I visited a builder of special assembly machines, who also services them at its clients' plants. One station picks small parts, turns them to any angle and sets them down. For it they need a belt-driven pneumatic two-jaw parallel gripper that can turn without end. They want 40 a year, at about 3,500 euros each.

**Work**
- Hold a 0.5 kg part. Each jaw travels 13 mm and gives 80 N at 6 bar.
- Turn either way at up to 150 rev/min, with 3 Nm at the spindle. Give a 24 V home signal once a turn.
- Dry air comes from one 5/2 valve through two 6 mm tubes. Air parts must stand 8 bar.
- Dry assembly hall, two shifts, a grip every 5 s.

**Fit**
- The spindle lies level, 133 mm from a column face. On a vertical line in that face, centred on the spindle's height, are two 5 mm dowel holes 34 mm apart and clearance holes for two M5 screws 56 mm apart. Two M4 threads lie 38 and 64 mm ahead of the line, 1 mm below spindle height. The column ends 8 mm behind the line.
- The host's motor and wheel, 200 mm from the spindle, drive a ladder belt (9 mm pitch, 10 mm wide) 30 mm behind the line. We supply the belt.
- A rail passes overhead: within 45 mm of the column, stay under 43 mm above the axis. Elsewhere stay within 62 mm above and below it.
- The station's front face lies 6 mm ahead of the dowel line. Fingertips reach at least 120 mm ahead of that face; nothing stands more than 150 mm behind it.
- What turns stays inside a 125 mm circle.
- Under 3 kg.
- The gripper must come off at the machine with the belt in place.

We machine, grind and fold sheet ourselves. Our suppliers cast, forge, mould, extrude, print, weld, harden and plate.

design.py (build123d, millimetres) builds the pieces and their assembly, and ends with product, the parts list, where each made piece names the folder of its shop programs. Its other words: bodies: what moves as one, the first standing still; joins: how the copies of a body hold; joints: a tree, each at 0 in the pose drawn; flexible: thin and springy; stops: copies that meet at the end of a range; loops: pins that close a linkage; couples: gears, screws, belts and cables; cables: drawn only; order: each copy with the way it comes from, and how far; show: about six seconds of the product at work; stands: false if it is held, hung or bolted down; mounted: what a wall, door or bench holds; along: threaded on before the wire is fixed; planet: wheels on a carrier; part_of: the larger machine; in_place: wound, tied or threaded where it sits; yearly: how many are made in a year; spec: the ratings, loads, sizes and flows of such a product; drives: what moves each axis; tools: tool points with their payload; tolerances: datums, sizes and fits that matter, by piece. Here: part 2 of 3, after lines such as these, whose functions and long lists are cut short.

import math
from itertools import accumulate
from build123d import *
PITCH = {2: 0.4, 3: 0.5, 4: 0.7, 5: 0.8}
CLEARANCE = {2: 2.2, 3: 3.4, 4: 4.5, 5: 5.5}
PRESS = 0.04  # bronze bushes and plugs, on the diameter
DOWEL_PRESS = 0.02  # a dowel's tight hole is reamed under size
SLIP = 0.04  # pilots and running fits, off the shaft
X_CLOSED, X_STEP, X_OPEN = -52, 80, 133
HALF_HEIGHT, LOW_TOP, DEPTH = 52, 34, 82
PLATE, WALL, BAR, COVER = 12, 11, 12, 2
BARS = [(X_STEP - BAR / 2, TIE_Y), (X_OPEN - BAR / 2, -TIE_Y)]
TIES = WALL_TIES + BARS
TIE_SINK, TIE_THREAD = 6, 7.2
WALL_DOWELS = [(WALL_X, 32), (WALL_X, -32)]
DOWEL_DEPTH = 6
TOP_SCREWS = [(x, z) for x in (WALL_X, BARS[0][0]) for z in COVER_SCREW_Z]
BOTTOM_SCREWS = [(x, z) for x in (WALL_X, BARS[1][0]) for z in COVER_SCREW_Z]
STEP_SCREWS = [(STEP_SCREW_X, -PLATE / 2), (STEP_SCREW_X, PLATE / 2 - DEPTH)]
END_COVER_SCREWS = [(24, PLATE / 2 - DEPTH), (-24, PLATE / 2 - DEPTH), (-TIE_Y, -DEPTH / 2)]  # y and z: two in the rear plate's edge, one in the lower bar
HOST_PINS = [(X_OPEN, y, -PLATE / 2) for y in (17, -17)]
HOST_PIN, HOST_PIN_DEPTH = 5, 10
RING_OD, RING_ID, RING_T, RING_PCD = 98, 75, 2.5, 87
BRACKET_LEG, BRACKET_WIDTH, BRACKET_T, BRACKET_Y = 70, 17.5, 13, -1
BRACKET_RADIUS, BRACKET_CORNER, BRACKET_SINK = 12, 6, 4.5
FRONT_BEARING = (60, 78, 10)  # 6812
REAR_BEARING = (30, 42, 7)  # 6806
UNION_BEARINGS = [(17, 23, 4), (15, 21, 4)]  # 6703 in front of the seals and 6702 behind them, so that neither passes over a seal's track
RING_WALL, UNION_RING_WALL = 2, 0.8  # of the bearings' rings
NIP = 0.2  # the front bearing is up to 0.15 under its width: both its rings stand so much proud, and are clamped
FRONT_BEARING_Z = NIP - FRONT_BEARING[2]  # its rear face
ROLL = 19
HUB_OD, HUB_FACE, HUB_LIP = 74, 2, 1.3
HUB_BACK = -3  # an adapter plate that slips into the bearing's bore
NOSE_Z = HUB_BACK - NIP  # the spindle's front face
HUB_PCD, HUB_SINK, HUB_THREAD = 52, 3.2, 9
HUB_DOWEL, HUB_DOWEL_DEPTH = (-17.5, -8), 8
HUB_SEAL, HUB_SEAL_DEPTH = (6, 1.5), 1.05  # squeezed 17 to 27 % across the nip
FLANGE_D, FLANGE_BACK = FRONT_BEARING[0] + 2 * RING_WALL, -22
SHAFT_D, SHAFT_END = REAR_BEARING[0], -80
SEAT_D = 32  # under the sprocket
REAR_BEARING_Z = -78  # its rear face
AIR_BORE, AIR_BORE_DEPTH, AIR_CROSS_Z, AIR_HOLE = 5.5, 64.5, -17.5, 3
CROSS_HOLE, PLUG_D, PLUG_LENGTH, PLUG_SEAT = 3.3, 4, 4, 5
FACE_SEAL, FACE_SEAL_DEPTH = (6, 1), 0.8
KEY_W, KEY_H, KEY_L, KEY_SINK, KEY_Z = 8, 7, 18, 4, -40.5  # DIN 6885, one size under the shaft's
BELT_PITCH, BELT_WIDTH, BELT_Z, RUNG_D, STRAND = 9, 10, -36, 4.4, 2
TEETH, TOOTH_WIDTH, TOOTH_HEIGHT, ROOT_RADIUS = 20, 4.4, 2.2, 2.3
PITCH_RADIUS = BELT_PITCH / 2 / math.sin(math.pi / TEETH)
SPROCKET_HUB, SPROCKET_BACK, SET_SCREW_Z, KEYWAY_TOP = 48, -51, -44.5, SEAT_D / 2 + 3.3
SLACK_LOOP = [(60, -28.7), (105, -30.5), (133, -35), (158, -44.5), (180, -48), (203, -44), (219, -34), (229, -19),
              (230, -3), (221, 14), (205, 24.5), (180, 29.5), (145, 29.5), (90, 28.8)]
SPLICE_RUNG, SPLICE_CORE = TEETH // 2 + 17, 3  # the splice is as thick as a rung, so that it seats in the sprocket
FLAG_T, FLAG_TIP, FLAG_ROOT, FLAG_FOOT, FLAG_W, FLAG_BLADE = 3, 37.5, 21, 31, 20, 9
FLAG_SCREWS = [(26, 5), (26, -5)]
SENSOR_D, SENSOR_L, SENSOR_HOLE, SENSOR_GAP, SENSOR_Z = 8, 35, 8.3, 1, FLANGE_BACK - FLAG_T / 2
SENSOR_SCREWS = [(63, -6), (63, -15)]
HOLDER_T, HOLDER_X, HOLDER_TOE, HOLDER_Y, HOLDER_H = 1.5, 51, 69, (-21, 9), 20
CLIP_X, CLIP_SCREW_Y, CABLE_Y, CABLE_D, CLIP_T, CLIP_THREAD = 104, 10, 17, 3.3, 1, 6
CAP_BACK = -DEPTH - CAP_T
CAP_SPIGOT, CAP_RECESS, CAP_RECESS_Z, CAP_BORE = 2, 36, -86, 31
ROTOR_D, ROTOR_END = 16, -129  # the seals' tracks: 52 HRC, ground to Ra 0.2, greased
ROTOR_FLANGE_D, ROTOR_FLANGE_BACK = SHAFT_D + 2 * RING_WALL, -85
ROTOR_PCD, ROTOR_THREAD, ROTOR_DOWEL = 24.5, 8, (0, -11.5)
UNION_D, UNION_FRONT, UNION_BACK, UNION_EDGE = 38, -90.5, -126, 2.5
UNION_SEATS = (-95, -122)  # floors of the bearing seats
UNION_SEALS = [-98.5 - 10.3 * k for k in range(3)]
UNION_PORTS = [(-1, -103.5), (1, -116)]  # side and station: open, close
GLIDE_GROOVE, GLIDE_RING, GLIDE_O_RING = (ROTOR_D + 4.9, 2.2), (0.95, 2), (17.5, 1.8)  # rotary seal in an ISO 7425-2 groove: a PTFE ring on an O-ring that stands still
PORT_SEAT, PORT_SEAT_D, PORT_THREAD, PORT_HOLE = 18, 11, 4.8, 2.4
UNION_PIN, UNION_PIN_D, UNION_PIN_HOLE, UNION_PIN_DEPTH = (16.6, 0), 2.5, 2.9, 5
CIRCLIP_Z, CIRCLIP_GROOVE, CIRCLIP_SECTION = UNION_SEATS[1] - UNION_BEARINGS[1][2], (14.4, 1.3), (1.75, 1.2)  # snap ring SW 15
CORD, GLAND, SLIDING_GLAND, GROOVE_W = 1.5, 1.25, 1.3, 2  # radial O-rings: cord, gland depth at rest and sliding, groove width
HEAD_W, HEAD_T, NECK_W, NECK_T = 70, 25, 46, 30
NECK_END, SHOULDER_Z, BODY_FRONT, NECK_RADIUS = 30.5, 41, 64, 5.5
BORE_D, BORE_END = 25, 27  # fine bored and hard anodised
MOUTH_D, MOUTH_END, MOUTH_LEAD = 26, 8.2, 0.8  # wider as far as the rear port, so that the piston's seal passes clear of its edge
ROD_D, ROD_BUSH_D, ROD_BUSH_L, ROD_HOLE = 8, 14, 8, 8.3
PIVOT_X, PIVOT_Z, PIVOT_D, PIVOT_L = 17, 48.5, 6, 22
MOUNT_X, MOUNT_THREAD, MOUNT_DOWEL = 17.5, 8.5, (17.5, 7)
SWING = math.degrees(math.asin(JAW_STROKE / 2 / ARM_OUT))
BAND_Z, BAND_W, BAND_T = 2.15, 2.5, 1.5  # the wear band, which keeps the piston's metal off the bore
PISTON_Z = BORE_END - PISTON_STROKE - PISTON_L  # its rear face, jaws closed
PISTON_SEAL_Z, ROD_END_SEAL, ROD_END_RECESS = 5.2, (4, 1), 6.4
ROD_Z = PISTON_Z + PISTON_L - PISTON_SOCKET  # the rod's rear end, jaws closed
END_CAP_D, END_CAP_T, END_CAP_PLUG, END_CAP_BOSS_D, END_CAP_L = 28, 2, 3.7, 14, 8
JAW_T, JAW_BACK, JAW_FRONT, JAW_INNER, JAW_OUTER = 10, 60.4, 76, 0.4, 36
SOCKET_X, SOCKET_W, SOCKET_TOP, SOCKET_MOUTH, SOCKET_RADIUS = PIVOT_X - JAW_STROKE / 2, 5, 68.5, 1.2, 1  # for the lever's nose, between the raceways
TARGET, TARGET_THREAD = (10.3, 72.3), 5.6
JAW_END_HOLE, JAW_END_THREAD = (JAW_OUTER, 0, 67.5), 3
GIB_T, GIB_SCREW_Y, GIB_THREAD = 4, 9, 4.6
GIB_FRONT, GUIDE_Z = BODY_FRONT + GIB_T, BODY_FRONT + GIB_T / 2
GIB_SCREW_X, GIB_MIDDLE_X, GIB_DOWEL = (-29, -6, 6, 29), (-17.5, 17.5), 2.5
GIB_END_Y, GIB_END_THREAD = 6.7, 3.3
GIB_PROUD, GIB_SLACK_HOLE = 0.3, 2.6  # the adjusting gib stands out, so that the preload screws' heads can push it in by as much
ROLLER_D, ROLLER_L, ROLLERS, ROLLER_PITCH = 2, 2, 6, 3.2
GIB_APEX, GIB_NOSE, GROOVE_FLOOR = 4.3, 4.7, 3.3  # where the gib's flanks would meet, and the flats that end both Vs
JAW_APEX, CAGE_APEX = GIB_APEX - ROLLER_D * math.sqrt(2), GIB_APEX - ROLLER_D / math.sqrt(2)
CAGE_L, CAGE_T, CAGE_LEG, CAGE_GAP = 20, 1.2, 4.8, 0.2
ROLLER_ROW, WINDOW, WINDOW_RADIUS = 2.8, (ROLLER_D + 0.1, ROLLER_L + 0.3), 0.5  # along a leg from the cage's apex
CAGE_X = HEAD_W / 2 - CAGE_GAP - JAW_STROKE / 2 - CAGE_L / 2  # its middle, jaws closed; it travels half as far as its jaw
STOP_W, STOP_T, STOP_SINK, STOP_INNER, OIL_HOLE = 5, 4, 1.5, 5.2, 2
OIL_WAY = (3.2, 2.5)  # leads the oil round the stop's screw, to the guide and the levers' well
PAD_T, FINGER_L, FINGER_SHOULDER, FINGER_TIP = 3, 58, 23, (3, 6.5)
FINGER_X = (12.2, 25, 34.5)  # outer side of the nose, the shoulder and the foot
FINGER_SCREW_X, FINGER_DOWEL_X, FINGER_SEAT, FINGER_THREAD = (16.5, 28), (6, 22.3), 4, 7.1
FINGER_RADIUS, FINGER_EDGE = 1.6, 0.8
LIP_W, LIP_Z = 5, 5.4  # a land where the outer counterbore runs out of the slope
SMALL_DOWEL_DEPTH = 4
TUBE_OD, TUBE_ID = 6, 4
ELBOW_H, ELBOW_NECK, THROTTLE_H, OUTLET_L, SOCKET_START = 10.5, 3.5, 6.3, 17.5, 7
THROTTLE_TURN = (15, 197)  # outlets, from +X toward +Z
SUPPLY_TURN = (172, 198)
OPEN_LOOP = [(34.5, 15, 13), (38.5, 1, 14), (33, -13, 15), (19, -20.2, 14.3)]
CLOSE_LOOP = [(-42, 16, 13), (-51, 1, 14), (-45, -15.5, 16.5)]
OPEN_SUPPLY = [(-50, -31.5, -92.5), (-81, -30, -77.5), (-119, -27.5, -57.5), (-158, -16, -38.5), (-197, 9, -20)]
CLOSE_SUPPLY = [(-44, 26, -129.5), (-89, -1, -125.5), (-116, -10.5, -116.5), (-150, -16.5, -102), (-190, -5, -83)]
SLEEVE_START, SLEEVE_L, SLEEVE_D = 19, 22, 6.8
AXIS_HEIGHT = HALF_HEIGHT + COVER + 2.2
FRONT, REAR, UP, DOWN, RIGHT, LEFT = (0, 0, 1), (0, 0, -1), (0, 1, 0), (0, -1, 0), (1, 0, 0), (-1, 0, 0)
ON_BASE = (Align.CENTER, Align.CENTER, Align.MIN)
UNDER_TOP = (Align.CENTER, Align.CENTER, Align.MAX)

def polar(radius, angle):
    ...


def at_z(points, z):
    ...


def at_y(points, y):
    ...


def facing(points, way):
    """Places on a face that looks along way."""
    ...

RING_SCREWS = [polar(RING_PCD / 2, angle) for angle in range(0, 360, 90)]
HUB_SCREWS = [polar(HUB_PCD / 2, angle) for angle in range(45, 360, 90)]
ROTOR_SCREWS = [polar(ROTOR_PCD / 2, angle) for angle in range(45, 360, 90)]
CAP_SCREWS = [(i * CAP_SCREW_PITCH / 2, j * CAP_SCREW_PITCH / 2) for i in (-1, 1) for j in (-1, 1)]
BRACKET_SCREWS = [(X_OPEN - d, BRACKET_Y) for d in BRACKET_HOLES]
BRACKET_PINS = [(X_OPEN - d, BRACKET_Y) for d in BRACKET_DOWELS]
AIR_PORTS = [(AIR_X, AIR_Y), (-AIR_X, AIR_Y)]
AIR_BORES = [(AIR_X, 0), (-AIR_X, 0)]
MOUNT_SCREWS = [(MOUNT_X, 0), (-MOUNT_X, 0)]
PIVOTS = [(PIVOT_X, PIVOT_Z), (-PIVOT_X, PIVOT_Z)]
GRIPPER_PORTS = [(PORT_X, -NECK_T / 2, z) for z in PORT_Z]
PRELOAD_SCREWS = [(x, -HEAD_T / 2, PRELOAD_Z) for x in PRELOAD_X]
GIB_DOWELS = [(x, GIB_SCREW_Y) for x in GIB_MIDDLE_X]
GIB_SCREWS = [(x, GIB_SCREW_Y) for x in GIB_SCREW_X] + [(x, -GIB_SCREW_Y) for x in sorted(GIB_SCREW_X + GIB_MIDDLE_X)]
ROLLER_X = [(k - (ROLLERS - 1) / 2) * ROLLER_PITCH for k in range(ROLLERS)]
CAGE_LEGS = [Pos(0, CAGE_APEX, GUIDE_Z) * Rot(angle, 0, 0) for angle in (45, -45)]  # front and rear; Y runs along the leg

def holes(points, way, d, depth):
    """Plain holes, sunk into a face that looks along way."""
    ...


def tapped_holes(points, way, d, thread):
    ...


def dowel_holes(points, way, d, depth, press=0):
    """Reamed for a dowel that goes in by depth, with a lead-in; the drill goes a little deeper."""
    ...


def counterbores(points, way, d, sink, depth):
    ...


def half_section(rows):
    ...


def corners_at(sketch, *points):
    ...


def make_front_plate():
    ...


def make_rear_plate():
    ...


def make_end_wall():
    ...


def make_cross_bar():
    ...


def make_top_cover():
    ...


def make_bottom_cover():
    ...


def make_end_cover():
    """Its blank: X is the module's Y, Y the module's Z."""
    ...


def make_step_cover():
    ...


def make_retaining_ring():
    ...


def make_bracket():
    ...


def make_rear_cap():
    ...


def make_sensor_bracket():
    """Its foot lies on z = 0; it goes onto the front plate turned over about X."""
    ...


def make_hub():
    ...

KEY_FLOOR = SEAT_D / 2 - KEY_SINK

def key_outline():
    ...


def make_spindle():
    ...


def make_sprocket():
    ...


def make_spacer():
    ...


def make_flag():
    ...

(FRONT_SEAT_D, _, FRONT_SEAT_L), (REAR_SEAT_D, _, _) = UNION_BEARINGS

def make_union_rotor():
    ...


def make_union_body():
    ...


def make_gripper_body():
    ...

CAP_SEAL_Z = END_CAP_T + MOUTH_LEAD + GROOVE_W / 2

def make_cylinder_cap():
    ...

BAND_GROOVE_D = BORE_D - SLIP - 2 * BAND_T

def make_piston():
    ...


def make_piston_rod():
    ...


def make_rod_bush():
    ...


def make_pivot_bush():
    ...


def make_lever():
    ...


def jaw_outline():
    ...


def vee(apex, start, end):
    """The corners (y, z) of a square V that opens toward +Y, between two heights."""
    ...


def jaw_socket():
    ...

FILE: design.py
def make_jaw():
    with BuildPart() as jaw:
        extrude(jaw_outline(), JAW_T / 2, both=True)
        extrude(jaw_socket(), SOCKET_TOP - JAW_BACK, dir=FRONT, mode=Mode.SUBTRACT)
        chamfer(jaw.faces().sort_by(Axis.Z)[0].inner_wires()[0].edges(), SOCKET_MOUTH)
        with BuildSketch(Plane.YZ):
            Polygon(*vee(JAW_APEX, GROOVE_FLOOR, JAW_T / 2), align=None)
            mirror(about=Plane.YZ)
        extrude(amount=JAW_OUTER, mode=Mode.SUBTRACT)
        tapped_holes([(x, 0, JAW_FRONT) for x in FINGER_SCREW_X], FRONT, 4, FINGER_THREAD)
        dowel_holes([(x, 0, JAW_FRONT) for x in FINGER_DOWEL_X], FRONT, 3, SMALL_DOWEL_DEPTH, DOWEL_PRESS)
        tapped_holes(at_y([TARGET], JAW_T / 2), UP, 2, TARGET_THREAD)
        tapped_holes([JAW_END_HOLE], RIGHT, 3, JAW_END_THREAD)
    return jaw.part


CAGE_BACK, CAGE_INSIDE = GROOVE_FLOOR + CAGE_GAP, GIB_NOSE - CAGE_GAP
CAGE_OUTER_V = vee(CAGE_APEX - CAGE_T / math.sqrt(2), CAGE_BACK, CAGE_APEX + (CAGE_LEG - CAGE_T / 2) / math.sqrt(2))
CAGE_INNER_V = vee(CAGE_APEX + CAGE_T / math.sqrt(2), CAGE_INSIDE, CAGE_APEX + (CAGE_LEG + CAGE_T / 2) / math.sqrt(2))


def make_roller_cage():
    with BuildPart() as cage:
        with BuildSketch(Plane.YZ):
            Polygon(*CAGE_OUTER_V, *reversed(CAGE_INNER_V), align=None)
        extrude(amount=CAGE_L / 2, both=True)
        for leg in CAGE_LEGS:
            with BuildSketch(Plane(leg)):
                with Locations(*[(x, ROLLER_ROW) for x in ROLLER_X]):
                    RectangleRounded(*WINDOW, WINDOW_RADIUS)
            extrude(amount=ROLLER_D / 2, both=True, mode=Mode.SUBTRACT)
    return cage.part


GIB_V = vee(GIB_APEX, GIB_NOSE, GIB_APEX + GIB_T / 2)


def gib_sizes(dowelled):
    """Its outer face and its screws' holes."""
    return (HEAD_T / 2, CLEARANCE[2]) if dowelled else (HEAD_T / 2 + GIB_PROUD, GIB_SLACK_HOLE)


def gib(dowelled):
    outer, hole = gib_sizes(dowelled)
    with BuildPart() as bar:
        with BuildSketch(Plane.YZ):
            Polygon(*GIB_V, (outer, GIB_FRONT), (outer, BODY_FRONT), align=None)
        extrude(amount=HEAD_W / 2, both=True)
        with Locations((0, GIB_SCREW_Y, GIB_FRONT)):
            Box(STOP_W, HEAD_T, STOP_SINK, align=UNDER_TOP, mode=Mode.SUBTRACT)
        holes([(0, GIB_SCREW_Y, GIB_FRONT)], FRONT, 2, GIB_T)
        holes([(x, GIB_SCREW_Y, GIB_FRONT) for x in GIB_SCREW_X], FRONT, hole, GIB_T)
        holes(at_z(GIB_DOWELS, GIB_FRONT), FRONT, GIB_DOWEL if dowelled else hole, GIB_T)
        for side in (1, -1):
            tapped_holes([(side * HEAD_W / 2, GIB_END_Y, GUIDE_Z)], (side, 0, 0), 2, GIB_END_THREAD)
    return bar.part


def make_fixed_gib():
    return gib(dowelled=True)


def make_adjusting_gib():
    return gib(dowelled=False)


STOP_Z = GIB_FRONT - STOP_SINK


def stop_block(oil_hole):
    with BuildPart() as block:
        with Locations((0, (STOP_INNER + HEAD_T / 2) / 2, STOP_Z)):
            Box(STOP_W - SLIP, HEAD_T / 2 - STOP_INNER, STOP_T, align=ON_BASE)
        holes([(0, GIB_SCREW_Y, STOP_Z + STOP_T)], FRONT, CLEARANCE[2], STOP_T)
        if oil_hole:
            holes([(0, HEAD_T / 2, STOP_Z + STOP_T / 2)], UP, OIL_HOLE, HEAD_T / 2 - STOP_INNER)
            holes([(0, GIB_SCREW_Y, STOP_Z)], REAR, *OIL_WAY)
    return block.part


def make_upper_stop():
    return stop_block(oil_hole=False)


def make_lower_stop():
    return stop_block(oil_hole=True)


def finger_outline():
    """Its foot lies on z = 0; x = 0 is the pad's face."""
    nose, shoulder, foot = FINGER_X
    with BuildSketch(Plane.XZ) as outline:
        Polygon((PAD_T, 0), (foot, 0), (shoulder, FINGER_SHOULDER), (nose, FINGER_SHOULDER), (nose, FINGER_L - FINGER_TIP[1]),
                (nose - FINGER_TIP[0], FINGER_L), (PAD_T, FINGER_L), align=None)
        fillet(corners_at(outline, (nose, FINGER_SHOULDER)), FINGER_RADIUS)
    return outline.sketch


def make_finger():
    with BuildPart() as finger:
        extrude(finger_outline(), JAW_T / 2, both=True)
        chamfer(finger.edges().filter_by(Axis.X).group_by(Axis.Z)[-1], FINGER_EDGE)
        top = FINGER_SHOULDER + FINGER_RADIUS
        counterbores([(x, 0, top) for x in FINGER_SCREW_X], FRONT, 4, top - FINGER_SEAT, top)
        with Locations((FINGER_SCREW_X[1], 0, LIP_Z)):
            Box(FINGER_X[2], LIP_W, top, align=(Align.MIN, Align.CENTER, Align.MIN), mode=Mode.SUBTRACT)
        dowel_holes([(x, 0, 0) for x in FINGER_DOWEL_X], REAR, 3, SMALL_DOWEL_DEPTH)
    return finger.part


def make_pad():
    with BuildPart() as pad:
        with BuildSketch() as blank:
            Rectangle(FINGER_L, JAW_T, align=(Align.MIN, Align.CENTER))
            chamfer(blank.vertices().group_by(Axis.X)[-1], FINGER_EDGE)
        extrude(amount=PAD_T)
    return pad.part


# ---- Standard parts
CAP_HEADS = {2: (3.8, 1.5), 3: (5.5, 2.5), 4: (7, 3), 5: (8.5, 4)}  # head, key
BUTTON_HEADS = {3: (5.7, 1.65, 2), 4: (7.6, 2.2, 2.5)}  # head, height, key


def hex_socket(key, top, depth):
    with BuildSketch(Plane.XY.offset(top)) as socket:
        RegularPolygon(key / 2, 6, major_radius=False)
    extrude(socket.sketch, -depth, mode=Mode.SUBTRACT)


def make_cap_screw(d, length):
    head, key = CAP_HEADS[d]
    with BuildPart() as screw:
        revolve(half_section([(0, -length), (d, -length, 0.12 * d), (d, 0), (head, 0), (head, d, 0.1 * d), (0, d)]), Axis.Z)
        hex_socket(key, d, 0.55 * d)
    return screw.part


def dome_screw(d, length, head, height, rim, crown):
    with BuildSketch(Plane.XZ) as section:
        with BuildLine():
            Polyline((crown / 2, height), (0, height), (0, -length), (0.38 * d, -length), (d / 2, 0.12 * d - length), (d / 2, 0), (head / 2, 0), (head / 2, rim))
            RadiusArc((head / 2, rim), (crown / 2, height), -0.6 * head)
        make_face()
    return section.sketch


def make_button_screw(d, length):
    head, height, key = BUTTON_HEADS[d]
    with BuildPart() as screw:
        revolve(dome_screw(d, length, head, height, 0.15 * height, 1.24 * key), Axis.Z)
        hex_socket(key, height, 0.6 * height)
    return screw.part


def make_pan_screw():
    with BuildPart() as screw:
        revolve(dome_screw(2, 3, 4, 1.6, 0.7, 2.4), Axis.Z)
        with Locations((0, 0, 1.6)):
            Box(2, 0.5, 0.9, align=UNDER_TOP, mode=Mode.SUBTRACT)
            Box(0.5, 2, 0.9, align=UNDER_TOP, mode=Mode.SUBTRACT)
    return screw.part


def make_countersunk_screw():
    with BuildPart() as screw:
        revolve(half_section([(0, -12), (4, -12, 0.4), (4, -2.48), (8.96, 0), (0, 0)]), Axis.Z)
        hex_socket(2.5, 0, 1.8)
    return screw.part


def make_set_screw(d, length):
    with BuildPart() as screw:
        revolve(half_section([(0, -length), (d, -length, 0.12 * d), (d, 0), (0, 0)]), Axis.Z)
        hex_socket(d / 2 if d > 2 else 0.9, 0, 0.39 * d + 0.6 * (d > 2))
    return screw.part


def make_nut(d, flats, height):
    with BuildPart() as nut:
        with BuildSketch():
            RegularPolygon(flats / 2, 6, major_radius=False)
        extrude(amount=height)
        revolve(half_section([(d, 0), (flats, 0), (1.16 * flats, 0.22 * height), (1.16 * flats, 0.78 * height), (flats, height), (d, height)]), Axis.Z, mode=Mode.INTERSECT)
    return nut.part


WASHER_T = 0.3


def make_washer():
    with BuildPart() as washer:
        revolve(half_section([(2.2, 0), (5, 0), (5, WASHER_T), (2.2, WASHER_T)]), Axis.Z)
    return washer.part


def make_dowel(d, length):
    with BuildPart() as pin:
        revolve(half_section([(0, 0), (d, 0, d / 10), (d, length, d / 10), (0, length)]), Axis.Z)
    return pin.part


def make_passage_plug():
    """A sleeve, drawn as its ball has spread it into the hole."""
    with BuildPart() as plug:
        revolve(half_section([(0, 0), (PLUG_D + PRESS, 0, 0.2), (PLUG_D + PRESS, PLUG_LENGTH), (3, PLUG_LENGTH), (3, 2), (0, 2)]), Axis.Z)
        with Locations((0, 0, 2)):
            Sphere(1.55)
    return plug.part


def make_o_ring(bore, cord):
    with BuildPart() as ring:
        Torus((bore + cord) / 2, cord / 2)
    return ring.part


def make_glide_ring():
    wall, width = GLIDE_RING
    with BuildPart() as ring:
        revolve(half_section([(ROTOR_D, -width / 2, 0.2), (ROTOR_D + 2 * wall, -width / 2), (ROTOR_D + 2 * wall, width / 2), (ROTOR_D, width / 2, 0.2)]), Axis.Z)
    return ring.part


def make_wear_band():
    """A slit ring that is sprung into its groove."""
    with BuildPart() as band:
        with BuildSketch():
            Circle(BAND_GROOVE_D / 2 + BAND_T)
            Circle(BAND_GROOVE_D / 2, mode=Mode.SUBTRACT)
            with Locations((0, BORE_D / 2)):
                Rectangle(1, 4 * BAND_T, mode=Mode.SUBTRACT)
        extrude(amount=BAND_W / 2 - 0.05, both=True)
    return band.part


def make_roller():
    with BuildPart() as roller:
        Cylinder(ROLLER_D / 2, ROLLER_L)
        chamfer(roller.edges().filter_by(GeomType.CIRCLE), 0.15)
    return roller.part


def make_inner_ring(size, wall):
    bore, _, width = size
    with BuildPart() as ring:
        revolve(half_section([(bore, 0, 0.3), (bore + 2 * wall, 0), (bore + 2 * wall, width), (bore, width, 0.3)]), Axis.Z)
    return ring.part


def make_outer_ring(size, wall):  # one solid with the balls and the two seals or shields, which lie a little under the faces
    bore, outside, width = size
    lip, rim = bore + 2 * wall + 0.5, outside - 2 * wall
    with BuildPart() as ring:
        revolve(half_section([(lip, 0.3), (rim, 0.3), (rim, 0), (outside, 0, 0.3), (outside, width, 0.3), (rim, width), (rim, width - 0.3), (lip, width - 0.3)]), Axis.Z)
    return ring.part


def make_wave_spring():
    """One open turn with four waves, drawn 0.15 into the bearing and the cap. It preloads both bearings and holds the spacer tight."""
    room, strip, inner, outer = REAR_BEARING_Z + DEPTH - CAP_SPIGOT, 0.45, 18, 20.8
    sections = []
    for angle in range(0, 352, 9):
        z = -room / 2 + (room / 2 + 0.15 - strip / 2) * math.sin(math.radians(4 * angle))
        sections.append(Face(Wire.make_polygon([(*polar(r, angle), z + k * strip / 2) for r, k in ((inner, -1), (outer, -1), (outer, 1), (inner, 1))])))
    with BuildPart() as spring:
        loft(sections)
    return spring.part


def make_circlip():
    """A snap ring without lugs, so that it touches only the bearing's inner ring."""
    with BuildPart() as clip:
        with BuildSketch():
            Circle(CIRCLIP_GROOVE[0] / 2 + CIRCLIP_SECTION[0])
            Circle(CIRCLIP_GROOVE[0] / 2, mode=Mode.SUBTRACT)
            with Locations((0, REAR_SEAT_D / 2)):
                Rectangle(1.5, 6, mode=Mode.SUBTRACT)
        extrude(amount=-CIRCLIP_SECTION[1])
    return clip.part


def make_key():
    with BuildPart() as key:
        extrude(key_outline(), KEY_H, dir=UP)
    return key.part


def make_sensor():
    with BuildPart() as sensor:
        revolve(half_section([(0, 0), (SENSOR_D - 1.2, 0), (SENSOR_D, 0.6), (SENSOR_D, SENSOR_L - 4), (6, SENSOR_L - 4), (5, SENSOR_L), (0, SENSOR_L)]), Axis.Z)
    return sensor.part


def make_cable_clip():
    """A P-clip; its screw hole is the origin, the cable runs along X."""
    reach, radius = CABLE_Y - CLIP_SCREW_Y, CABLE_D / 2 + CLIP_T
    with BuildPart() as clip:
        with BuildSketch(Plane.YZ):
            Polygon((-reach, 0), (3.5, 0), (3.5, CLIP_T), (-reach, CLIP_T), align=None)
            with Locations((-reach, radius + 0.2)):
                Circle(radius)
                Circle(CABLE_D / 2, mode=Mode.SUBTRACT)
        extrude(amount=3.5, both=True)
        holes([(0, 0, CLIP_T)], FRONT, CLEARANCE[3], CLIP_T)
    return clip.part


def smooth(points, start, end):
    """A fair curve through points, with its directions at both ends."""
    points = [Vector(p) for p in points]
    run = [0, *accumulate((b - a).length for a, b in zip(points, points[1:]))]
    return Edge.make_spline(points, [Vector(start).normalized(), Vector(end).normalized()], parameters=run, scale=False)


def rung_centres():
    """Half a turn of rungs seated on the sprocket, then the slack loop from below round to the top."""
    step = 360 / TEETH
    seated = [polar(PITCH_RADIUS, 90 - ROLL + step * k) for k in range(1, TEETH // 2 + 2)]
    loop = smooth([seated[-1], *SLACK_LOOP, seated[0]], RIGHT, LEFT)
    links = round(loop.length / BELT_PITCH)
    return seated + [tuple(loop.position_at(k / links))[:2] for k in range(1, links)]


def make_belt():
    centres = rung_centres()
    line = Wire.make_polygon(centres)
    band = Face(line.offset_2d(STRAND / 2, kind=Kind.INTERSECTION), [line.offset_2d(-STRAND / 2, kind=Kind.INTERSECTION)])
    with BuildPart() as belt:
        for side in (1, -1):
            extrude(band.moved(Pos(0, 0, side * (BELT_WIDTH / 2 - 0.3))), STRAND, dir=(0, 0, -side))
        with Locations(*centres):
            Cylinder(RUNG_D / 2, BELT_WIDTH)
        with Locations(centres[SPLICE_RUNG]):
            add(make_belt_splice(), mode=Mode.SUBTRACT)
    return belt.part


def make_belt_splice():
    with BuildPart() as splice:
        half = BELT_WIDTH / 2 - 0.3 - STRAND
        revolve(half_section([(SPLICE_CORE, -half), (RUNG_D, -half), (RUNG_D, half), (SPLICE_CORE, half)]), Axis.Z)
    return splice.part


FITTING_THREAD, FITTING_BORE, HEX_H, PORT_SEAL_T = 3.5, 2.5, 4.5, 0.5


def make_port_seal():
    with BuildPart() as seal:
        revolve(half_section([(5.1, 0), (7.8, 0), (7.8, PORT_SEAL_T), (5.1, PORT_SEAL_T)]), Axis.Z)
    return seal.part


def push_in_outlet(height, barrel):
    """The tube's socket along +X, with its release collar and the way to the stem."""
    section = half_section([(0, 0), (barrel - 2.6, 0), (barrel - 2.6, 6), (barrel, 7.3), (barrel, OUTLET_L - 2.2, 0.4), (7.6, OUTLET_L - 2.2),
                            (7.6, OUTLET_L - 1.2), (barrel - 0.6, OUTLET_L - 1.2), (barrel - 0.6, OUTLET_L, 0.3), (0, OUTLET_L)])
    revolve(section.moved(Pos(0, 0, height) * Rot(0, 90, 0)), Axis((0, 0, height), RIGHT))
    holes([(OUTLET_L, 0, height)], RIGHT, TUBE_OD, OUTLET_L - SOCKET_START)
    holes([(OUTLET_L, 0, height)], RIGHT, FITTING_BORE + 0.3, OUTLET_L)


def make_elbow_base(neck=0):
    """Its hexagon stands on the sealing ring; the long kind has a neck between the two."""
    with BuildPart() as base:
        with BuildSketch():
            RegularPolygon(4.5, 6, major_radius=False)
        extrude(amount=HEX_H)
        revolve(half_section([(0, PORT_SEAL_T), (10.6, PORT_SEAL_T, 0.6), (10.6, HEX_H, 0.9), (0, HEX_H)]), Axis.Z, mode=Mode.INTERSECT)
        with Locations((0, 0, PORT_SEAL_T)):
            if neck:
                Cylinder(3.9, neck, align=UNDER_TOP)
            Cylinder(2.5, PORT_SEAL_T + neck + FITTING_THREAD, align=UNDER_TOP)
        holes([(0, 0, HEX_H)], FRONT, FITTING_BORE, HEX_H + neck + FITTING_THREAD)
    return base.part


def make_elbow_body():
    with BuildPart() as body:
        with Locations((0, 0, HEX_H)):
            Cylinder(4.1, ELBOW_H - HEX_H + 4.1, align=ON_BASE)
        fillet(body.edges().sort_by(Axis.Z)[-1], 3)
        push_in_outlet(ELBOW_H, 10.4)
        holes([(0, 0, HEX_H)], REAR, FITTING_BORE, ELBOW_H - HEX_H + 1.6)
    return body.part


def make_throttle_stem():
    with BuildPart() as stem:
        revolve(half_section([(0, -FITTING_THREAD), (5, -FITTING_THREAD), (5, PORT_SEAL_T), (8, PORT_SEAL_T), (8, 1.5), (5, 1.5), (5, 11), (6, 11),
                              (6, 11.8, 0.3), (3.4, 11.8), (3.4, 13, 0.4), (0, 13)]), Axis.Z)
        holes([(0, 0, -FITTING_THREAD)], REAR, FITTING_BORE, FITTING_THREAD + THROTTLE_H + 1.6)
        holes([(2.5, 0, THROTTLE_H)], RIGHT, 2, 2.5)
        with Locations((0, 0, 13)):
            Box(0.7, 3.4, 0.9, align=UNDER_TOP, mode=Mode.SUBTRACT)
    return stem.part


def make_throttle_body():
    with BuildPart() as body:
        revolve(half_section([(0, 1.5), (9, 1.5, 0.5), (9, 11, 0.8), (0, 11)]), Axis.Z)
        push_in_outlet(THROTTLE_H, 10)
        holes([(0, 0, 11)], FRONT, 5, 10)
    return body.part


def fitting(seat, way, turn):
    """A fitting's place on a face that looks up or down; its outlet is turned from +X toward +Z."""
    x, z = polar(1, turn)
    return Plane(seat, x_dir=(x, 0, z), z_dir=way).location


HUB_ELBOWS = [Plane((x, y, HUB_FACE), x_dir=(math.copysign(1, x), 0, 0), z_dir=FRONT).location for x, y in AIR_PORTS]
THROTTLES = [fitting(port, DOWN, turn) for port, turn in zip(GRIPPER_PORTS, THROTTLE_TURN)]
UNION_ELBOWS = [fitting((0, side * (PORT_SEAT + ELBOW_NECK), z), (0, side, 0), turn) for (side, z), turn in zip(UNION_PORTS, SUPPLY_TURN)]


def socket_line(place, height):
    return Edge.make_line((place * Pos(SOCKET_START, 0, height)).position, (place * Pos(OUTLET_L + 0.5, 0, height)).position)


def tube_path(elbow, points, throttle=None):
    start = socket_line(elbow, ELBOW_H)
    if throttle is None:
        return Wire([start, smooth([start @ 1, *points], start % 1, Vector(points[-1]) - Vector(points[-2]) + Vector(0, 7, 0))])
    end = socket_line(throttle, THROTTLE_H)
    return Wire([start, smooth([start @ 1, *points, end @ 1], start % 1, -(end % 1)), Edge.make_line(end @ 1, end @ 0)])


def hose(path, outside, bore):
    with BuildPart() as tube:
        with BuildSketch(Plane(path @ 0, z_dir=path % 0)):
            Circle(outside / 2)
            Circle(bore / 2, mode=Mode.SUBTRACT)
        sweep(path=path)
    return tube.part


SUPPLY_PATHS = [tube_path(elbow, points) for elbow, points in zip(UNION_ELBOWS, (OPEN_SUPPLY, CLOSE_SUPPLY))]


def make_opening_loop():
    return hose(tube_path(HUB_ELBOWS[0], OPEN_LOOP, THROTTLES[0]), TUBE_OD, TUBE_ID)


def make_closing_loop():
    return hose(tube_path(HUB_ELBOWS[1], CLOSE_LOOP, THROTTLES[1]), TUBE_OD, TUBE_ID)


def make_supply_tube(path):
    return hose(path, TUBE_OD, TUBE_ID)


def make_marker_sleeve(path):
    run = max(path.edges(), key=lambda edge: edge.length)
    start = (SLEEVE_START - (path.length - run.length)) / run.length
    return hose(run.trim(start, start + SLEEVE_L / run.length), SLEEVE_D, TUBE_OD)


# ---- Places
MODULE = Pos(0, 0, AXIS_HEIGHT) * Rot(90, 0, 0)
SPINDLE = MODULE * Rot(0, 0, -ROLL)
SIDES = [SPINDLE, SPINDLE * Rot(0, 0, 180)]  # right and left; also upper and lower
LEVERS = [side * Pos(PIVOT_X, 0, PIVOT_Z) * Rot(90, 0, 0) * Rot(0, 0, SWING) for side in SIDES]
SPROCKET = SPINDLE * Rot(0, 0, 90)
LAID_FLAT = Rot(-90, 0, 0)
TURNED_OVER = Rot(180, 0, 0)
SENSOR = MODULE * Plane((FLAG_TIP + SENSOR_GAP, 0, SENSOR_Z), x_dir=UP, z_dir=RIGHT).location
CABLE_END = MODULE * Plane((X_OPEN + 27.5, 17, -13), z_dir=(0.88, -0.4, 0.25)).location
GIB_ENDS = [side * place for side in SIDES for k in (1, -1) for place in facing([(k * HEAD_W / 2, GIB_END_Y, GUIDE_Z)], (k, 0, 0))]
CAGES = [side * Pos(k * CAGE_X, 0) for side in SIDES for k in (1, -1)]  # upper right, upper left, lower left, lower right
ROLLER_PLACES = [leg * Pos(x, ROLLER_ROW) * Rot(90, 0, 0) for leg in CAGE_LEGS for x in ROLLER_X]


def on(frame, points, way):
    return [frame * place for place in facing(points, way)]


if __name__ == "__main__":
    tie_screw, cover_screw, ring_screw = make_cap_screw(5, 12), make_button_screw(4, 8), make_button_screw(4, 8)
    dowel, small_dowel, gib_screw, short_screw = make_dowel(4, 12), make_dowel(3, 8), make_cap_screw(2, 8), make_cap_screw(3, 8)
    cage, roller = make_roller_cage(), make_roller()
    elbow_body, finger_screw = make_elbow_body(), make_cap_screw(4, 10)
    lever, jaw, finger, bush = make_lever(), make_jaw(), make_finger(), make_pivot_bush()
    assembly = Compound(children=[
        MODULE * make_front_plate(),  # Front plate-1
        MODULE * make_rear_plate(),  # Rear plate-1
        MODULE * make_end_wall(),  # End wall-1
        *[MODULE * Pos(x, y) * make_cross_bar() for x, y in BARS],  # Cross bar
        MODULE * Pos(0, HALF_HEIGHT) * LAID_FLAT * make_top_cover(),  # Top cover-1
        MODULE * Pos(0, LOW_TOP) * LAID_FLAT * make_step_cover(),  # Step cover-1
        MODULE * Pos(0, -HALF_HEIGHT - COVER) * LAID_FLAT * make_bottom_cover(),  # Bottom cover-1
        MODULE * Plane((X_OPEN, 0, 0), x_dir=UP, z_dir=RIGHT).location * make_end_cover(),  # End cover-1
        MODULE * Pos(0, 0, NIP) * make_retaining_ring(),  # Retaining ring-1
        MODULE * Pos(X_OPEN, BRACKET_Y) * make_bracket(),  # Bracket-1
        MODULE * make_rear_cap(),  # Rear cap-1
        *[place * tie_screw for place in on(MODULE, at_z(TIES, -TIE_SINK), FRONT) + on(MODULE, at_z(TIES, TIE_SINK - DEPTH), REAR)],  # Tie screw
        *[place * cover_screw for place in on(MODULE, at_y(TOP_SCREWS, HALF_HEIGHT + COVER) + at_y(STEP_SCREWS, LOW_TOP + COVER), UP)],  # Cover screw

        *[place * cover_screw for place in on(MODULE, at_y(BOTTOM_SCREWS, -HALF_HEIGHT - COVER), DOWN)],  # Cover screw
        *[place * cover_screw for place in on(MODULE, [(X_OPEN + COVER, y, z) for y, z in END_COVER_SCREWS], RIGHT)],  # Cover screw
        *[place * ring_screw for place in on(MODULE, at_z(RING_SCREWS, NIP + RING_T), FRONT)],  # Ring screw
        *[place * make_cap_screw(4, 20) for place in on(MODULE, at_z(BRACKET_SCREWS, BRACKET_WIDTH - BRACKET_SINK), FRONT)],  # Bracket screw
        *[place * make_cap_screw(4, 16) for place in on(MODULE, at_z(CAP_SCREWS, CAP_BACK), REAR)],  # Cap screw
        *[place * make_dowel(HOST_PIN, 20) for place in on(MODULE * Pos(-HOST_PIN_DEPTH, 0), HOST_PINS, RIGHT)],  # Locating pin
        *[place * dowel for place in on(MODULE, at_z(WALL_DOWELS, -PLATE - DOWEL_DEPTH) + at_z(WALL_DOWELS, PLATE - DEPTH - DOWEL_DEPTH), FRONT)],  # Dowel
        *[place * dowel for place in on(MODULE, at_z(BRACKET_PINS, -DOWEL_DEPTH), FRONT) + on(SPINDLE, at_z([HUB_DOWEL], NOSE_Z - HUB_DOWEL_DEPTH), FRONT)],  # Dowel
        MODULE * Pos(0, 0, FRONT_BEARING_Z) * make_outer_ring(FRONT_BEARING, RING_WALL),  # Front bearing outer-1
        SPINDLE * Pos(0, 0, FRONT_BEARING_Z) * make_inner_ring(FRONT_BEARING, RING_WALL),  # Front bearing inner-1
        MODULE * Pos(0, 0, REAR_BEARING_Z) * make_outer_ring(REAR_BEARING, RING_WALL),  # Rear bearing outer-1
        SPINDLE * Pos(0, 0, REAR_BEARING_Z) * make_inner_ring(REAR_BEARING, RING_WALL),  # Rear bearing inner-1
        MODULE * Pos(0, 0, REAR_BEARING_Z) * make_wave_spring(),  # Wave spring-1
        MODULE * Pos(0, 0, -PLATE) * TURNED_OVER * make_sensor_bracket(),  # Sensor bracket-1
        SENSOR * make_sensor(),  # Home sensor-1
        *[SENSOR * Pos(0, 0, x - FLAG_TIP - SENSOR_GAP) * make_nut(SENSOR_D, 13, 4) for x in (HOLDER_X - 4, HOLDER_X + HOLDER_T)],  # Sensor nut
        MODULE * Pos(CLIP_X, CLIP_SCREW_Y, -PLATE) * TURNED_OVER * make_cable_clip(),  # Cable clip-1
        MODULE * Pos(CLIP_X, CLIP_SCREW_Y, -PLATE - CLIP_T) * TURNED_OVER * make_cap_screw(3, 6),  # Clip screw-1
        *[place * short_screw for place in on(MODULE, at_z(SENSOR_SCREWS, -PLATE - HOLDER_T), REAR)],  # Sensor screw
        MODULE * Pos(0, 0, BELT_Z) * make_belt(),  # Belt-1
        MODULE * Pos(*rung_centres()[SPLICE_RUNG], BELT_Z) * make_belt_splice(),  # Belt splice-1

        SPINDLE * make_spindle(),  # Spindle-1
        SPINDLE * make_hub(),  # Hub-1
        SPROCKET * make_sprocket(),  # Sprocket-1
        SPINDLE * make_key(),  # Key-1
        SPROCKET * facing([(KEY_FLOOR + KEY_H + 5, 0, SET_SCREW_Z)], RIGHT)[0] * make_set_screw(5, 5),  # Key set screw-1
        SPROCKET * facing([(0, (SEAT_D - SLIP) / 2 + 8, SET_SCREW_Z)], UP)[0] * make_set_screw(5, 8),  # Shaft set screw-1
        SPINDLE * Pos(0, 0, SPROCKET_BACK) * make_spacer(),  # Spacer-1
        SPINDLE * Pos(0, 0, FLANGE_BACK - FLAG_T) * make_flag(),  # Flag-1
        *[place * short_screw for place in on(SPINDLE, at_z(FLAG_SCREWS, FLANGE_BACK - FLAG_T), REAR)],  # Flag screw
        *[place * make_passage_plug() for place in on(SPINDLE, [(x, FLANGE_D / 2 - PLUG_SEAT, AIR_CROSS_Z) for x, _ in AIR_BORES], UP)],  # Passage plug
        *[place * make_o_ring(*FACE_SEAL) for place in on(SPINDLE, at_z(AIR_BORES, SHAFT_END + FACE_SEAL_DEPTH / 2), FRONT)],  # Passage seal
        *[place * make_o_ring(*HUB_SEAL) for place in on(SPINDLE, at_z(AIR_PORTS, (HUB_BACK + NOSE_Z - HUB_SEAL_DEPTH) / 2), FRONT)],  # Hub seal
        *[place * make_cap_screw(3, 10) for place in on(SPINDLE, at_z(HUB_SCREWS, HUB_FACE - HUB_SINK), FRONT)],  # Hub screw

        SPINDLE * make_union_rotor(),  # Union rotor-1
        MODULE * make_union_body(),  # Union body-1
        *[place * make_cap_screw(3, 12) for place in on(SPINDLE, at_z(ROTOR_SCREWS, ROTOR_FLANGE_BACK), REAR)],  # Rotor screw
        MODULE * Pos(0, 0, UNION_SEATS[0]) * make_outer_ring(UNION_BEARINGS[0], UNION_RING_WALL),  # Union front bearing outer-1
        SPINDLE * Pos(0, 0, UNION_SEATS[0]) * make_inner_ring(UNION_BEARINGS[0], UNION_RING_WALL),  # Union front bearing inner-1
        MODULE * Pos(0, 0, CIRCLIP_Z) * make_outer_ring(UNION_BEARINGS[1], UNION_RING_WALL),  # Union bearing outer-1
        SPINDLE * Pos(0, 0, CIRCLIP_Z) * make_inner_ring(UNION_BEARINGS[1], UNION_RING_WALL),  # Union bearing inner-1
        *[MODULE * Pos(0, 0, z) * make_glide_ring() for z in UNION_SEALS],  # Union seal
        *[MODULE * Pos(0, 0, z) * make_o_ring(*GLIDE_O_RING) for z in UNION_SEALS],  # Union O-ring
        SPINDLE * Pos(0, 0, CIRCLIP_Z) * make_circlip(),  # Circlip-1
        MODULE * Pos(*UNION_PIN, UNION_FRONT - UNION_PIN_DEPTH) * make_dowel(UNION_PIN_D, 8),  # Torque pin-1
        SPINDLE * Pos(*ROTOR_DOWEL, SHAFT_END - SMALL_DOWEL_DEPTH) * small_dowel,  # Small dowel-1
        SPINDLE * Pos(*MOUNT_DOWEL, HUB_FACE - SMALL_DOWEL_DEPTH) * small_dowel,  # Small dowel-2

        SPINDLE * make_gripper_body(),  # Gripper body-1
        *[place * make_cap_screw(4, 12) for place in on(SPINDLE, at_z(MOUNT_SCREWS, HUB_BACK), REAR)],  # Gripper screw
        SPINDLE * Pos(0, 0, HUB_FACE - END_CAP_T) * make_cylinder_cap(),  # Cylinder cap-1
        SPINDLE * Pos(0, 0, HUB_FACE - END_CAP_T + CAP_SEAL_Z) * make_o_ring(MOUTH_D - 2 * CORD, CORD),  # Cap seal-1
        SPINDLE * Pos(0, 0, BORE_END) * make_rod_bush(),  # Rod bush-1
        SPINDLE * Pos(0, 0, BORE_END + ROD_BUSH_L + GROOVE_W / 2) * make_o_ring(ROD_D, CORD),  # Rod seal-1
        SPINDLE * Pos(0, 0, PISTON_Z) * make_piston(),  # Piston-1
        SPINDLE * Pos(0, 0, PISTON_Z + PISTON_SEAL_Z) * make_o_ring(BORE_D - 2 * CORD, CORD),  # Piston seal-1
        SPINDLE * Pos(0, 0, PISTON_Z + BAND_Z) * make_wear_band(),  # Wear band-1
        SPINDLE * Pos(0, 0, ROD_Z) * make_piston_rod(),  # Piston rod-1
        SPINDLE * Pos(0, 0, ROD_Z - FACE_SEAL_DEPTH / 2) * make_o_ring(*ROD_END_SEAL),  # Rod end seal-1
        SPINDLE * Pos(0, 0, PISTON_Z + 0.07) * TURNED_OVER * make_countersunk_screw(),  # Piston screw-1
        *[place * bush for place in on(SPINDLE, at_y(PIVOTS, PIVOT_L / 2), DOWN) + on(SPINDLE, at_y(PIVOTS, -PIVOT_L / 2), UP)],  # Pivot bush
        *[place * lever for place in LEVERS],  # Lever
        *[place * Pos(0, 0, -PIVOT_L / 2) * make_dowel(PIVOT_D, PIVOT_L) for place in LEVERS],  # Pivot pin
        *[side * jaw for side in SIDES],  # Jaw
        *[place * cage for place in CAGES],  # Roller cage
        *[place * window * roller for place in CAGES for window in ROLLER_PLACES],  # Roller
        SIDES[0] * make_fixed_gib(),  # Fixed gib-1
        SIDES[1] * make_adjusting_gib(),  # Adjusting gib-1
        SIDES[0] * make_upper_stop(),  # Upper stop-1
        SIDES[1] * make_lower_stop(),  # Lower stop-1
        *[place * gib_screw for place in on(SPINDLE, at_z(GIB_SCREWS, GIB_FRONT), FRONT)],  # Gib screw
        *[place * make_dowel(GIB_DOWEL, 8) for place in on(SPINDLE, at_z(GIB_DOWELS, BODY_FRONT - SMALL_DOWEL_DEPTH), FRONT)],  # Gib dowel
        *[side * Pos(0, GIB_SCREW_Y, STOP_Z + STOP_T) * make_cap_screw(2, 6) for side in SIDES],  # Stop screw
        *[place * make_washer() for place in GIB_ENDS],  # End washer
        *[place * Pos(0, 0, WASHER_T) * make_pan_screw() for place in GIB_ENDS],  # End screw
        *[place * make_button_screw(3, 4) for place in on(SPINDLE * Pos(0, -GIB_PROUD), PRELOAD_SCREWS, DOWN)],  # Preload screw
        *[side * Pos(0, 0, JAW_FRONT) * finger for side in SIDES],  # Finger
        *[side * Plane((PAD_T, 0, JAW_FRONT), x_dir=FRONT, z_dir=LEFT).location * make_pad() for side in SIDES],  # Pad
        *[side * Pos(x, 0, JAW_FRONT + FINGER_SEAT) * finger_screw for side in SIDES for x in FINGER_SCREW_X],  # Finger screw
        *[side * Pos(x, 0, JAW_FRONT - SMALL_DOWEL_DEPTH) * small_dowel for side in SIDES for x in FINGER_DOWEL_X],  # Finger dowel
        on(SPINDLE, at_y([TARGET], 16), UP)[0] * make_set_screw(2, 16),  # Target stud-1
        *[on(SPINDLE, at_y([TARGET], y), UP)[0] * make_nut(2, 4, 1) for y in (11, 12)],  # Target nut

        *[SPINDLE * place * make_port_seal() for place in HUB_ELBOWS + THROTTLES],  # Port seal
        *[MODULE * place * Pos(0, 0, -ELBOW_NECK) * make_port_seal() for place in UNION_ELBOWS],  # Port seal
        *[SPINDLE * place * make_elbow_base() for place in HUB_ELBOWS],  # Elbow base
        *[SPINDLE * place * elbow_body for place in HUB_ELBOWS],  # Elbow body
        *[MODULE * place * make_elbow_base(ELBOW_NECK) for place in UNION_ELBOWS],  # Long elbow base
        *[MODULE * place * elbow_body for place in UNION_ELBOWS],  # Long elbow body
        *[SPINDLE * place * make_throttle_stem() for place in THROTTLES],  # Flow control stem
        *[SPINDLE * place * make_throttle_body() for place in THROTTLES],  # Flow control body
        SPINDLE * make_opening_loop(),  # Opening loop-1
        SPINDLE * make_closing_loop(),  # Closing loop-1
        MODULE * make_supply_tube(SUPPLY_PATHS[0]),  # Opening tube-1
        MODULE * make_supply_tube(SUPPLY_PATHS[1]),  # Closing tube-1
        MODULE * make_marker_sleeve(SUPPLY_PATHS[0]),  # Opening marker-1
        MODULE * make_marker_sleeve(SUPPLY_PATHS[1]),  # Closing marker-1
    ])


def point(frame, x, y, z):
    return [round(v, 4) for v in (frame * Pos(x, y, z)).position]


def direction(frame, way):
    return [round(v, 6) for v in (frame * Pos(way)).position - frame.position]


def copies(name, *numbers):
    """copies("Pin", 3) is Pin-1 to Pin-3; copies("Pin", 2, 3) is Pin-2 to Pin-3."""
    return [f"{name}-{n}" for n in range(numbers[0] if len(numbers) > 1 else 1, numbers[-1] + 1)]


def made(name, material, finish, **words):
    return {name: {"folder": name.lower().replace(" ", "_"), "material": material, "finish": finish, **words}}


def put(names, way, travel=30, frame=SPINDLE):
    return {"put": [names] if isinstance(names, str) else names, "from": direction(frame, way), "travel": travel}


def male_thread(d, pitch, start, end):
    return [{"male": True, "d": d, "pitch": pitch, "from": [0, 0, start], "to": [0, 0, end]}]


AL, HARD_AL, SHEET_AL, ALLOY, BRONZE = "aluminium 6061-T6", "aluminium 7075-T6", "aluminium 5052-H32", "alloy steel 42CrMo4", "phosphor bronze"
CASE_STEEL, HARD_STAINLESS = "case-hardening steel 16MnCr5", "stainless steel 420"
BLACK, GOLD, GREY, NICKEL = "#1d1d1f anodised aluminium", "#c4ba7e anodised aluminium", "#a9a695 anodised aluminium", "#a89c78 nickel"
ELBOW, THROTTLE = "push-in swivel elbow M5, tube 6, 10 bar", "push-in flow control M5, tube 6, 10 bar"
TUBE = {"bought": "polyurethane air tube 6 x 4, 10 bar", "material": "TPU", "finish": "black plastic", "tube": TUBE_OD}
MARKER = {"bought": "heat-shrink marker sleeve 6", "material": "TPE", "finish": "white plastic"}
BELT = "ladder belt, polyurethane on steel cables, pitch 9, 10 wide, with crimp splice"
AXIAL, ACROSS, NORMAL = direction(SPINDLE, FRONT), direction(SPINDLE, RIGHT), direction(SPINDLE, UP)
HANDS = [("right", SIDES[0], LEVERS[0]), ("left", SIDES[1], LEVERS[1])]
TARGET_TAP = {"male": False, "d": 2, "pitch": PITCH[2], "from": [TARGET[0], JAW_T / 2, TARGET[1]], "to": [TARGET[0], JAW_T / 2 - TARGET_THREAD, TARGET[1]]}
ROWS = [copies("Roller", k * ROLLERS + 1, (k + 1) * ROLLERS) for k in range(2 * len(CAGES))]  # front and rear row of each cage
GUIDES = [("upper right cage", 0), ("upper left cage", 1), ("lower left cage", 1), ("lower right cage", 0)]  # with the hand that each carries
GIBS = ["Fixed gib-1", "Adjusting gib-1"]
BAR_PRESSURE = 6
CLOSING_FORCE = round(BAR_PRESSURE / 10 * math.pi / 4 * (BORE_D**2 - ROD_D**2))
OPENING_FORCE = round(BAR_PRESSURE / 10 * math.pi / 4 * BORE_D**2)


def screw(size):
    return {"bought": size, "finish": "blackened steel"}


product = {
    "name": "Belt-driven pneumatic rotary parallel gripper",
    "yearly": 40,
    "part_of": "assembly machine",
    "stands": False,
    "mounted": ["Front plate-1"],  # by the two dowels and two M5 holes in its open end
    "pieces": {
        **made("Front plate", AL, "#b4b0a2 brushed aluminium"), **made("Rear plate", AL, BLACK), **made("End wall", AL, BLACK), **made("Cross bar", AL, BLACK),
        **made("Top cover", SHEET_AL, BLACK), **made("Step cover", SHEET_AL, BLACK), **made("Bottom cover", SHEET_AL, BLACK), **made("End cover", SHEET_AL, BLACK),
        **made("Retaining ring", "stainless steel 304", "#98948c stainless steel"), **made("Bracket", AL, BLACK), **made("Rear cap", AL, BLACK),
        **made("Sensor bracket", "stainless steel 304", "stainless steel"), **made("Flag", "mild steel S235", "zinc steel"),
        **made("Spindle", HARD_AL, "aluminium"), **made("Hub", AL, BLACK), **made("Sprocket", HARD_AL, GREY), **made("Spacer", AL, "aluminium"),
        **made("Union rotor", HARD_STAINLESS, "stainless steel"), **made("Union body", AL, BLACK),
        **made("Gripper body", HARD_AL, GOLD), **made("Cylinder cap", AL, "aluminium"), **made("Piston", HARD_AL, GREY),
        **made("Piston rod", HARD_STAINLESS, "stainless steel"), **made("Rod bush", BRONZE, "bronze"), **made("Pivot bush", BRONZE, "#b3a468 bronze"),
        **made("Lever", ALLOY, "blackened steel"), **made("Jaw", CASE_STEEL, NICKEL, threads=[TARGET_TAP]), **made("Roller cage", "brass C360", "#d9c85f brass"),
        **made("Fixed gib", CASE_STEEL, NICKEL), **made("Adjusting gib", CASE_STEEL, NICKEL), **made("Upper stop", ALLOY, NICKEL), **made("Lower stop", ALLOY, NICKEL),
        **made("Finger", HARD_AL, GREY), **made("Pad", "rubber NBR", "#3c3d38 rubber"),
        "Tie screw": screw("ISO4762 M5x12"), "Cover screw": screw("ISO7380 M4x8"), "Ring screw": {"bought": "ISO7380 M4x8", "finish": "stainless steel"},
        "Bracket screw": screw("ISO4762 M4x20"), "Cap screw": screw("ISO4762 M4x16"), "Gripper screw": screw("ISO4762 M4x12"),
        "Clip screw": screw("ISO4762 M3x6"), "Sensor screw": screw("ISO4762 M3x8"), "Flag screw": screw("ISO4762 M3x8"),
        "Hub screw": screw("ISO4762 M3x10"), "Rotor screw": screw("ISO4762 M3x12"), "Piston screw": screw("ISO10642 M4x12"),
        "Key set screw": screw("ISO4026 M5x5"), "Shaft set screw": screw("ISO4026 M5x8"),
        "Gib screw": screw("ISO4762 M2x8"), "Stop screw": screw("ISO4762 M2x6"), "Preload screw": screw("ISO7380 M3x4"),
        "Finger screw": screw("ISO4762 M4x10"), "Target stud": screw("ISO4026 M2x16"),
        "Target nut": {"bought": "ISO4035 M2"}, "End screw": {"bought": "ISO7045 M2x3"}, "End washer": {"bought": "ISO7089 M2"},
        "Sensor nut": {"bought": "ISO4035 M8x1"}, "Locating pin": {"bought": "ISO2338 5x20"}, "Dowel": {"bought": "ISO2338 4x12"},
        "Small dowel": {"bought": "ISO2338 3x8"}, "Finger dowel": {"bought": "ISO2338 3x8"}, "Torque pin": {"bought": "ISO2338 2.5x8"},
        "Gib dowel": {"bought": "ISO2338 2.5x8"},
        "Pivot pin": {"bought": "hardened and ground dowel pin ISO 8734, 6 m6 x 22", "material": "bearing steel 100Cr6", "finish": "steel"},
        "Roller": {"bought": "cylindrical bearing roller 2 x 2, hardened, grade G2", "material": "bearing steel 100Cr6", "finish": "steel"},
        "Passage plug": {"bought": "ball expander sealing plug 4 x 4", "material": "stainless steel 303", "finish": "stainless steel"},
        "Port seal": {"bought": "sealing ring for M5 air fittings, 5.1 x 7.8 x 0.5", "material": "PA6", "finish": "black plastic"},
        "Key": {"bought": "parallel key DIN 6885 A 8x7x18", "material": "steel C45", "finish": "steel"},
        "Circlip": {"bought": "snap ring SW 15 for shafts, 1.75 x 1.2", "material": "spring steel", "finish": "blackened steel", "flexible": True},
        "Wave spring": {"bought": "wave spring for a 42 bearing bore, 41.6 x 36 x 0.45, four waves, free height 3, 90 N at 2", "material": "spring steel", "finish": "steel", "flexible": True},
        "Front bearing outer": {"bought": "ball bearing 6812-2RS 60x78x10", "finish": "steel", "grams": 68},
        "Front bearing inner": {"bought": "ball bearing 6812-2RS 60x78x10", "finish": "steel", "grams": 32},
        "Rear bearing outer": {"bought": "ball bearing 6806-2RS 30x42x7", "finish": "steel", "grams": 16},
        "Rear bearing inner": {"bought": "ball bearing 6806-2RS 30x42x7", "finish": "steel", "grams": 10},
        "Union front bearing outer": {"bought": "ball bearing 6703-ZZ 17x23x4", "finish": "steel", "grams": 2.5},
        "Union front bearing inner": {"bought": "ball bearing 6703-ZZ 17x23x4", "finish": "steel", "grams": 1.5},
        "Union bearing outer": {"bought": "ball bearing 6702-ZZ 15x21x4", "finish": "steel", "grams": 2.2},
        "Union bearing inner": {"bought": "ball bearing 6702-ZZ 15x21x4", "finish": "steel", "grams": 1.3},
        "Passage seal": {"bought": "ORING 6x1", "material": "rubber NBR"}, "Hub seal": {"bought": "ORING 6x1.5", "material": "rubber NBR"},
        "Union seal": {"bought": "rotary glide ring seal for a 16 shaft, groove 20.9 x 2.2, carbon-filled PTFE", "material": "PTFE", "finish": "black plastic", "flexible": True},
        "Union O-ring": {"bought": "ORING 17.5x1.8", "material": "rubber NBR"},
        "Wear band": {"bought": "piston guide ring for a 25 bore, 2.5 x 1.5, slit", "material": "acetal (POM)", "finish": "white plastic", "flexible": True},
        "Cap seal": {"bought": "ORING 23x1.5", "material": "rubber NBR"}, "Piston seal": {"bought": "ORING 22x1.5", "material": "rubber NBR"},
        "Rod seal": {"bought": "ORING 8x1.5", "material": "rubber NBR"}, "Rod end seal": {"bought": "ORING 4x1", "material": "rubber NBR"},
        "Home sensor": {"bought": "inductive proximity sensor M8x1, 24 V DC PNP, 2 mm, with cable", "finish": "stainless steel", "grams": 12,
                        "threads": male_thread(SENSOR_D, 1, SENSOR_L - 4, 0)},
        "Cable clip": {"bought": "nylon P-clip 3.3", "material": "PA6", "finish": "white plastic"},
        "Belt": {"bought": BELT, "material": "TPU", "finish": "#b8602c plastic", "grams": 20},
        "Belt splice": {"bought": BELT, "material": "stainless steel 304", "finish": "blackened steel"},
        "Elbow base": {"bought": ELBOW, "material": "brass C360", "finish": NICKEL, "threads": male_thread(5, 0.8, 0, -FITTING_THREAD)},
        "Elbow body": {"bought": ELBOW, "material": "PBT-GF30", "finish": "#2b2b2b plastic"},
        "Long elbow base": {"bought": "long " + ELBOW, "material": "brass C360", "finish": "nickel",
                            "threads": male_thread(5, 0.8, -ELBOW_NECK, -ELBOW_NECK - FITTING_THREAD)},
        "Long elbow body": {"bought": "long " + ELBOW, "material": "PBT-GF30", "finish": "#2b2b2b plastic"},
        "Flow control stem": {"bought": THROTTLE, "material": "brass C360", "finish": "brass", "threads": male_thread(5, 0.8, 0, -FITTING_THREAD)},
        "Flow control body": {"bought": THROTTLE, "material": "PBT-GF30", "finish": "#2b2b2b plastic"},
        "Opening loop": TUBE, "Closing loop": TUBE, "Opening tube": TUBE, "Closing tube": TUBE, "Opening marker": MARKER, "Closing marker": MARKER,
    },
    "bodies": {
        "housing": ["Front plate-1"],
        "spindle": ["Spindle-1", "Hub-1", "Sprocket-1", "Key-1", "Key set screw-1", "Shaft set screw-1", "Spacer-1", "Flag-1", *copies("Flag screw", 2),
                    *copies("Passage plug", 2), *copies("Passage seal", 2), *copies("Hub seal", 2), *copies("Hub screw", 4), "Dowel-7", "Front bearing inner-1", "Rear bearing inner-1",
                    "Union rotor-1", *copies("Rotor screw", 4), "Union front bearing inner-1", "Union bearing inner-1", "Circlip-1", *copies("Small dowel", 2),
                    "Gripper body-1", *copies("Gripper screw", 2), "Cylinder cap-1", "Cap seal-1", "Rod bush-1", "Rod seal-1", *copies("Pivot bush", 4),
                    "Fixed gib-1", "Adjusting gib-1", "Upper stop-1", "Lower stop-1", *copies("Gib screw", 10), *copies("Gib dowel", 2),
                    *copies("Stop screw", 2), *copies("End washer", 4), *copies("End screw", 4), *copies("Preload screw", 4),
                    *copies("Port seal", 4), *copies("Elbow base", 2), *copies("Elbow body", 2), *copies("Flow control stem", 2), *copies("Flow control body", 2),
                    "Opening loop-1", "Closing loop-1"],
        "piston": ["Piston-1", "Piston seal-1", "Wear band-1", "Piston rod-1", "Rod end seal-1", "Piston screw-1"],
        "right lever": ["Lever-1", "Pivot pin-1"],
        "left lever": ["Lever-2", "Pivot pin-2"],
        "right jaw": ["Jaw-1", "Finger-1", "Pad-1", *copies("Finger screw", 2), *copies("Finger dowel", 2), "Target stud-1", *copies("Target nut", 2)],
        "left jaw": ["Jaw-2", "Finger-2", "Pad-2", *copies("Finger screw", 3, 4), *copies("Finger dowel", 3, 4)],
        **{name: [f"Roller cage-{k + 1}", *ROWS[2 * k][1:], *ROWS[2 * k + 1]] for k, (name, _) in enumerate(GUIDES)},
        **{f"{name} roller": ROWS[2 * k][:1] for k, (name, _) in enumerate(GUIDES)},
    },
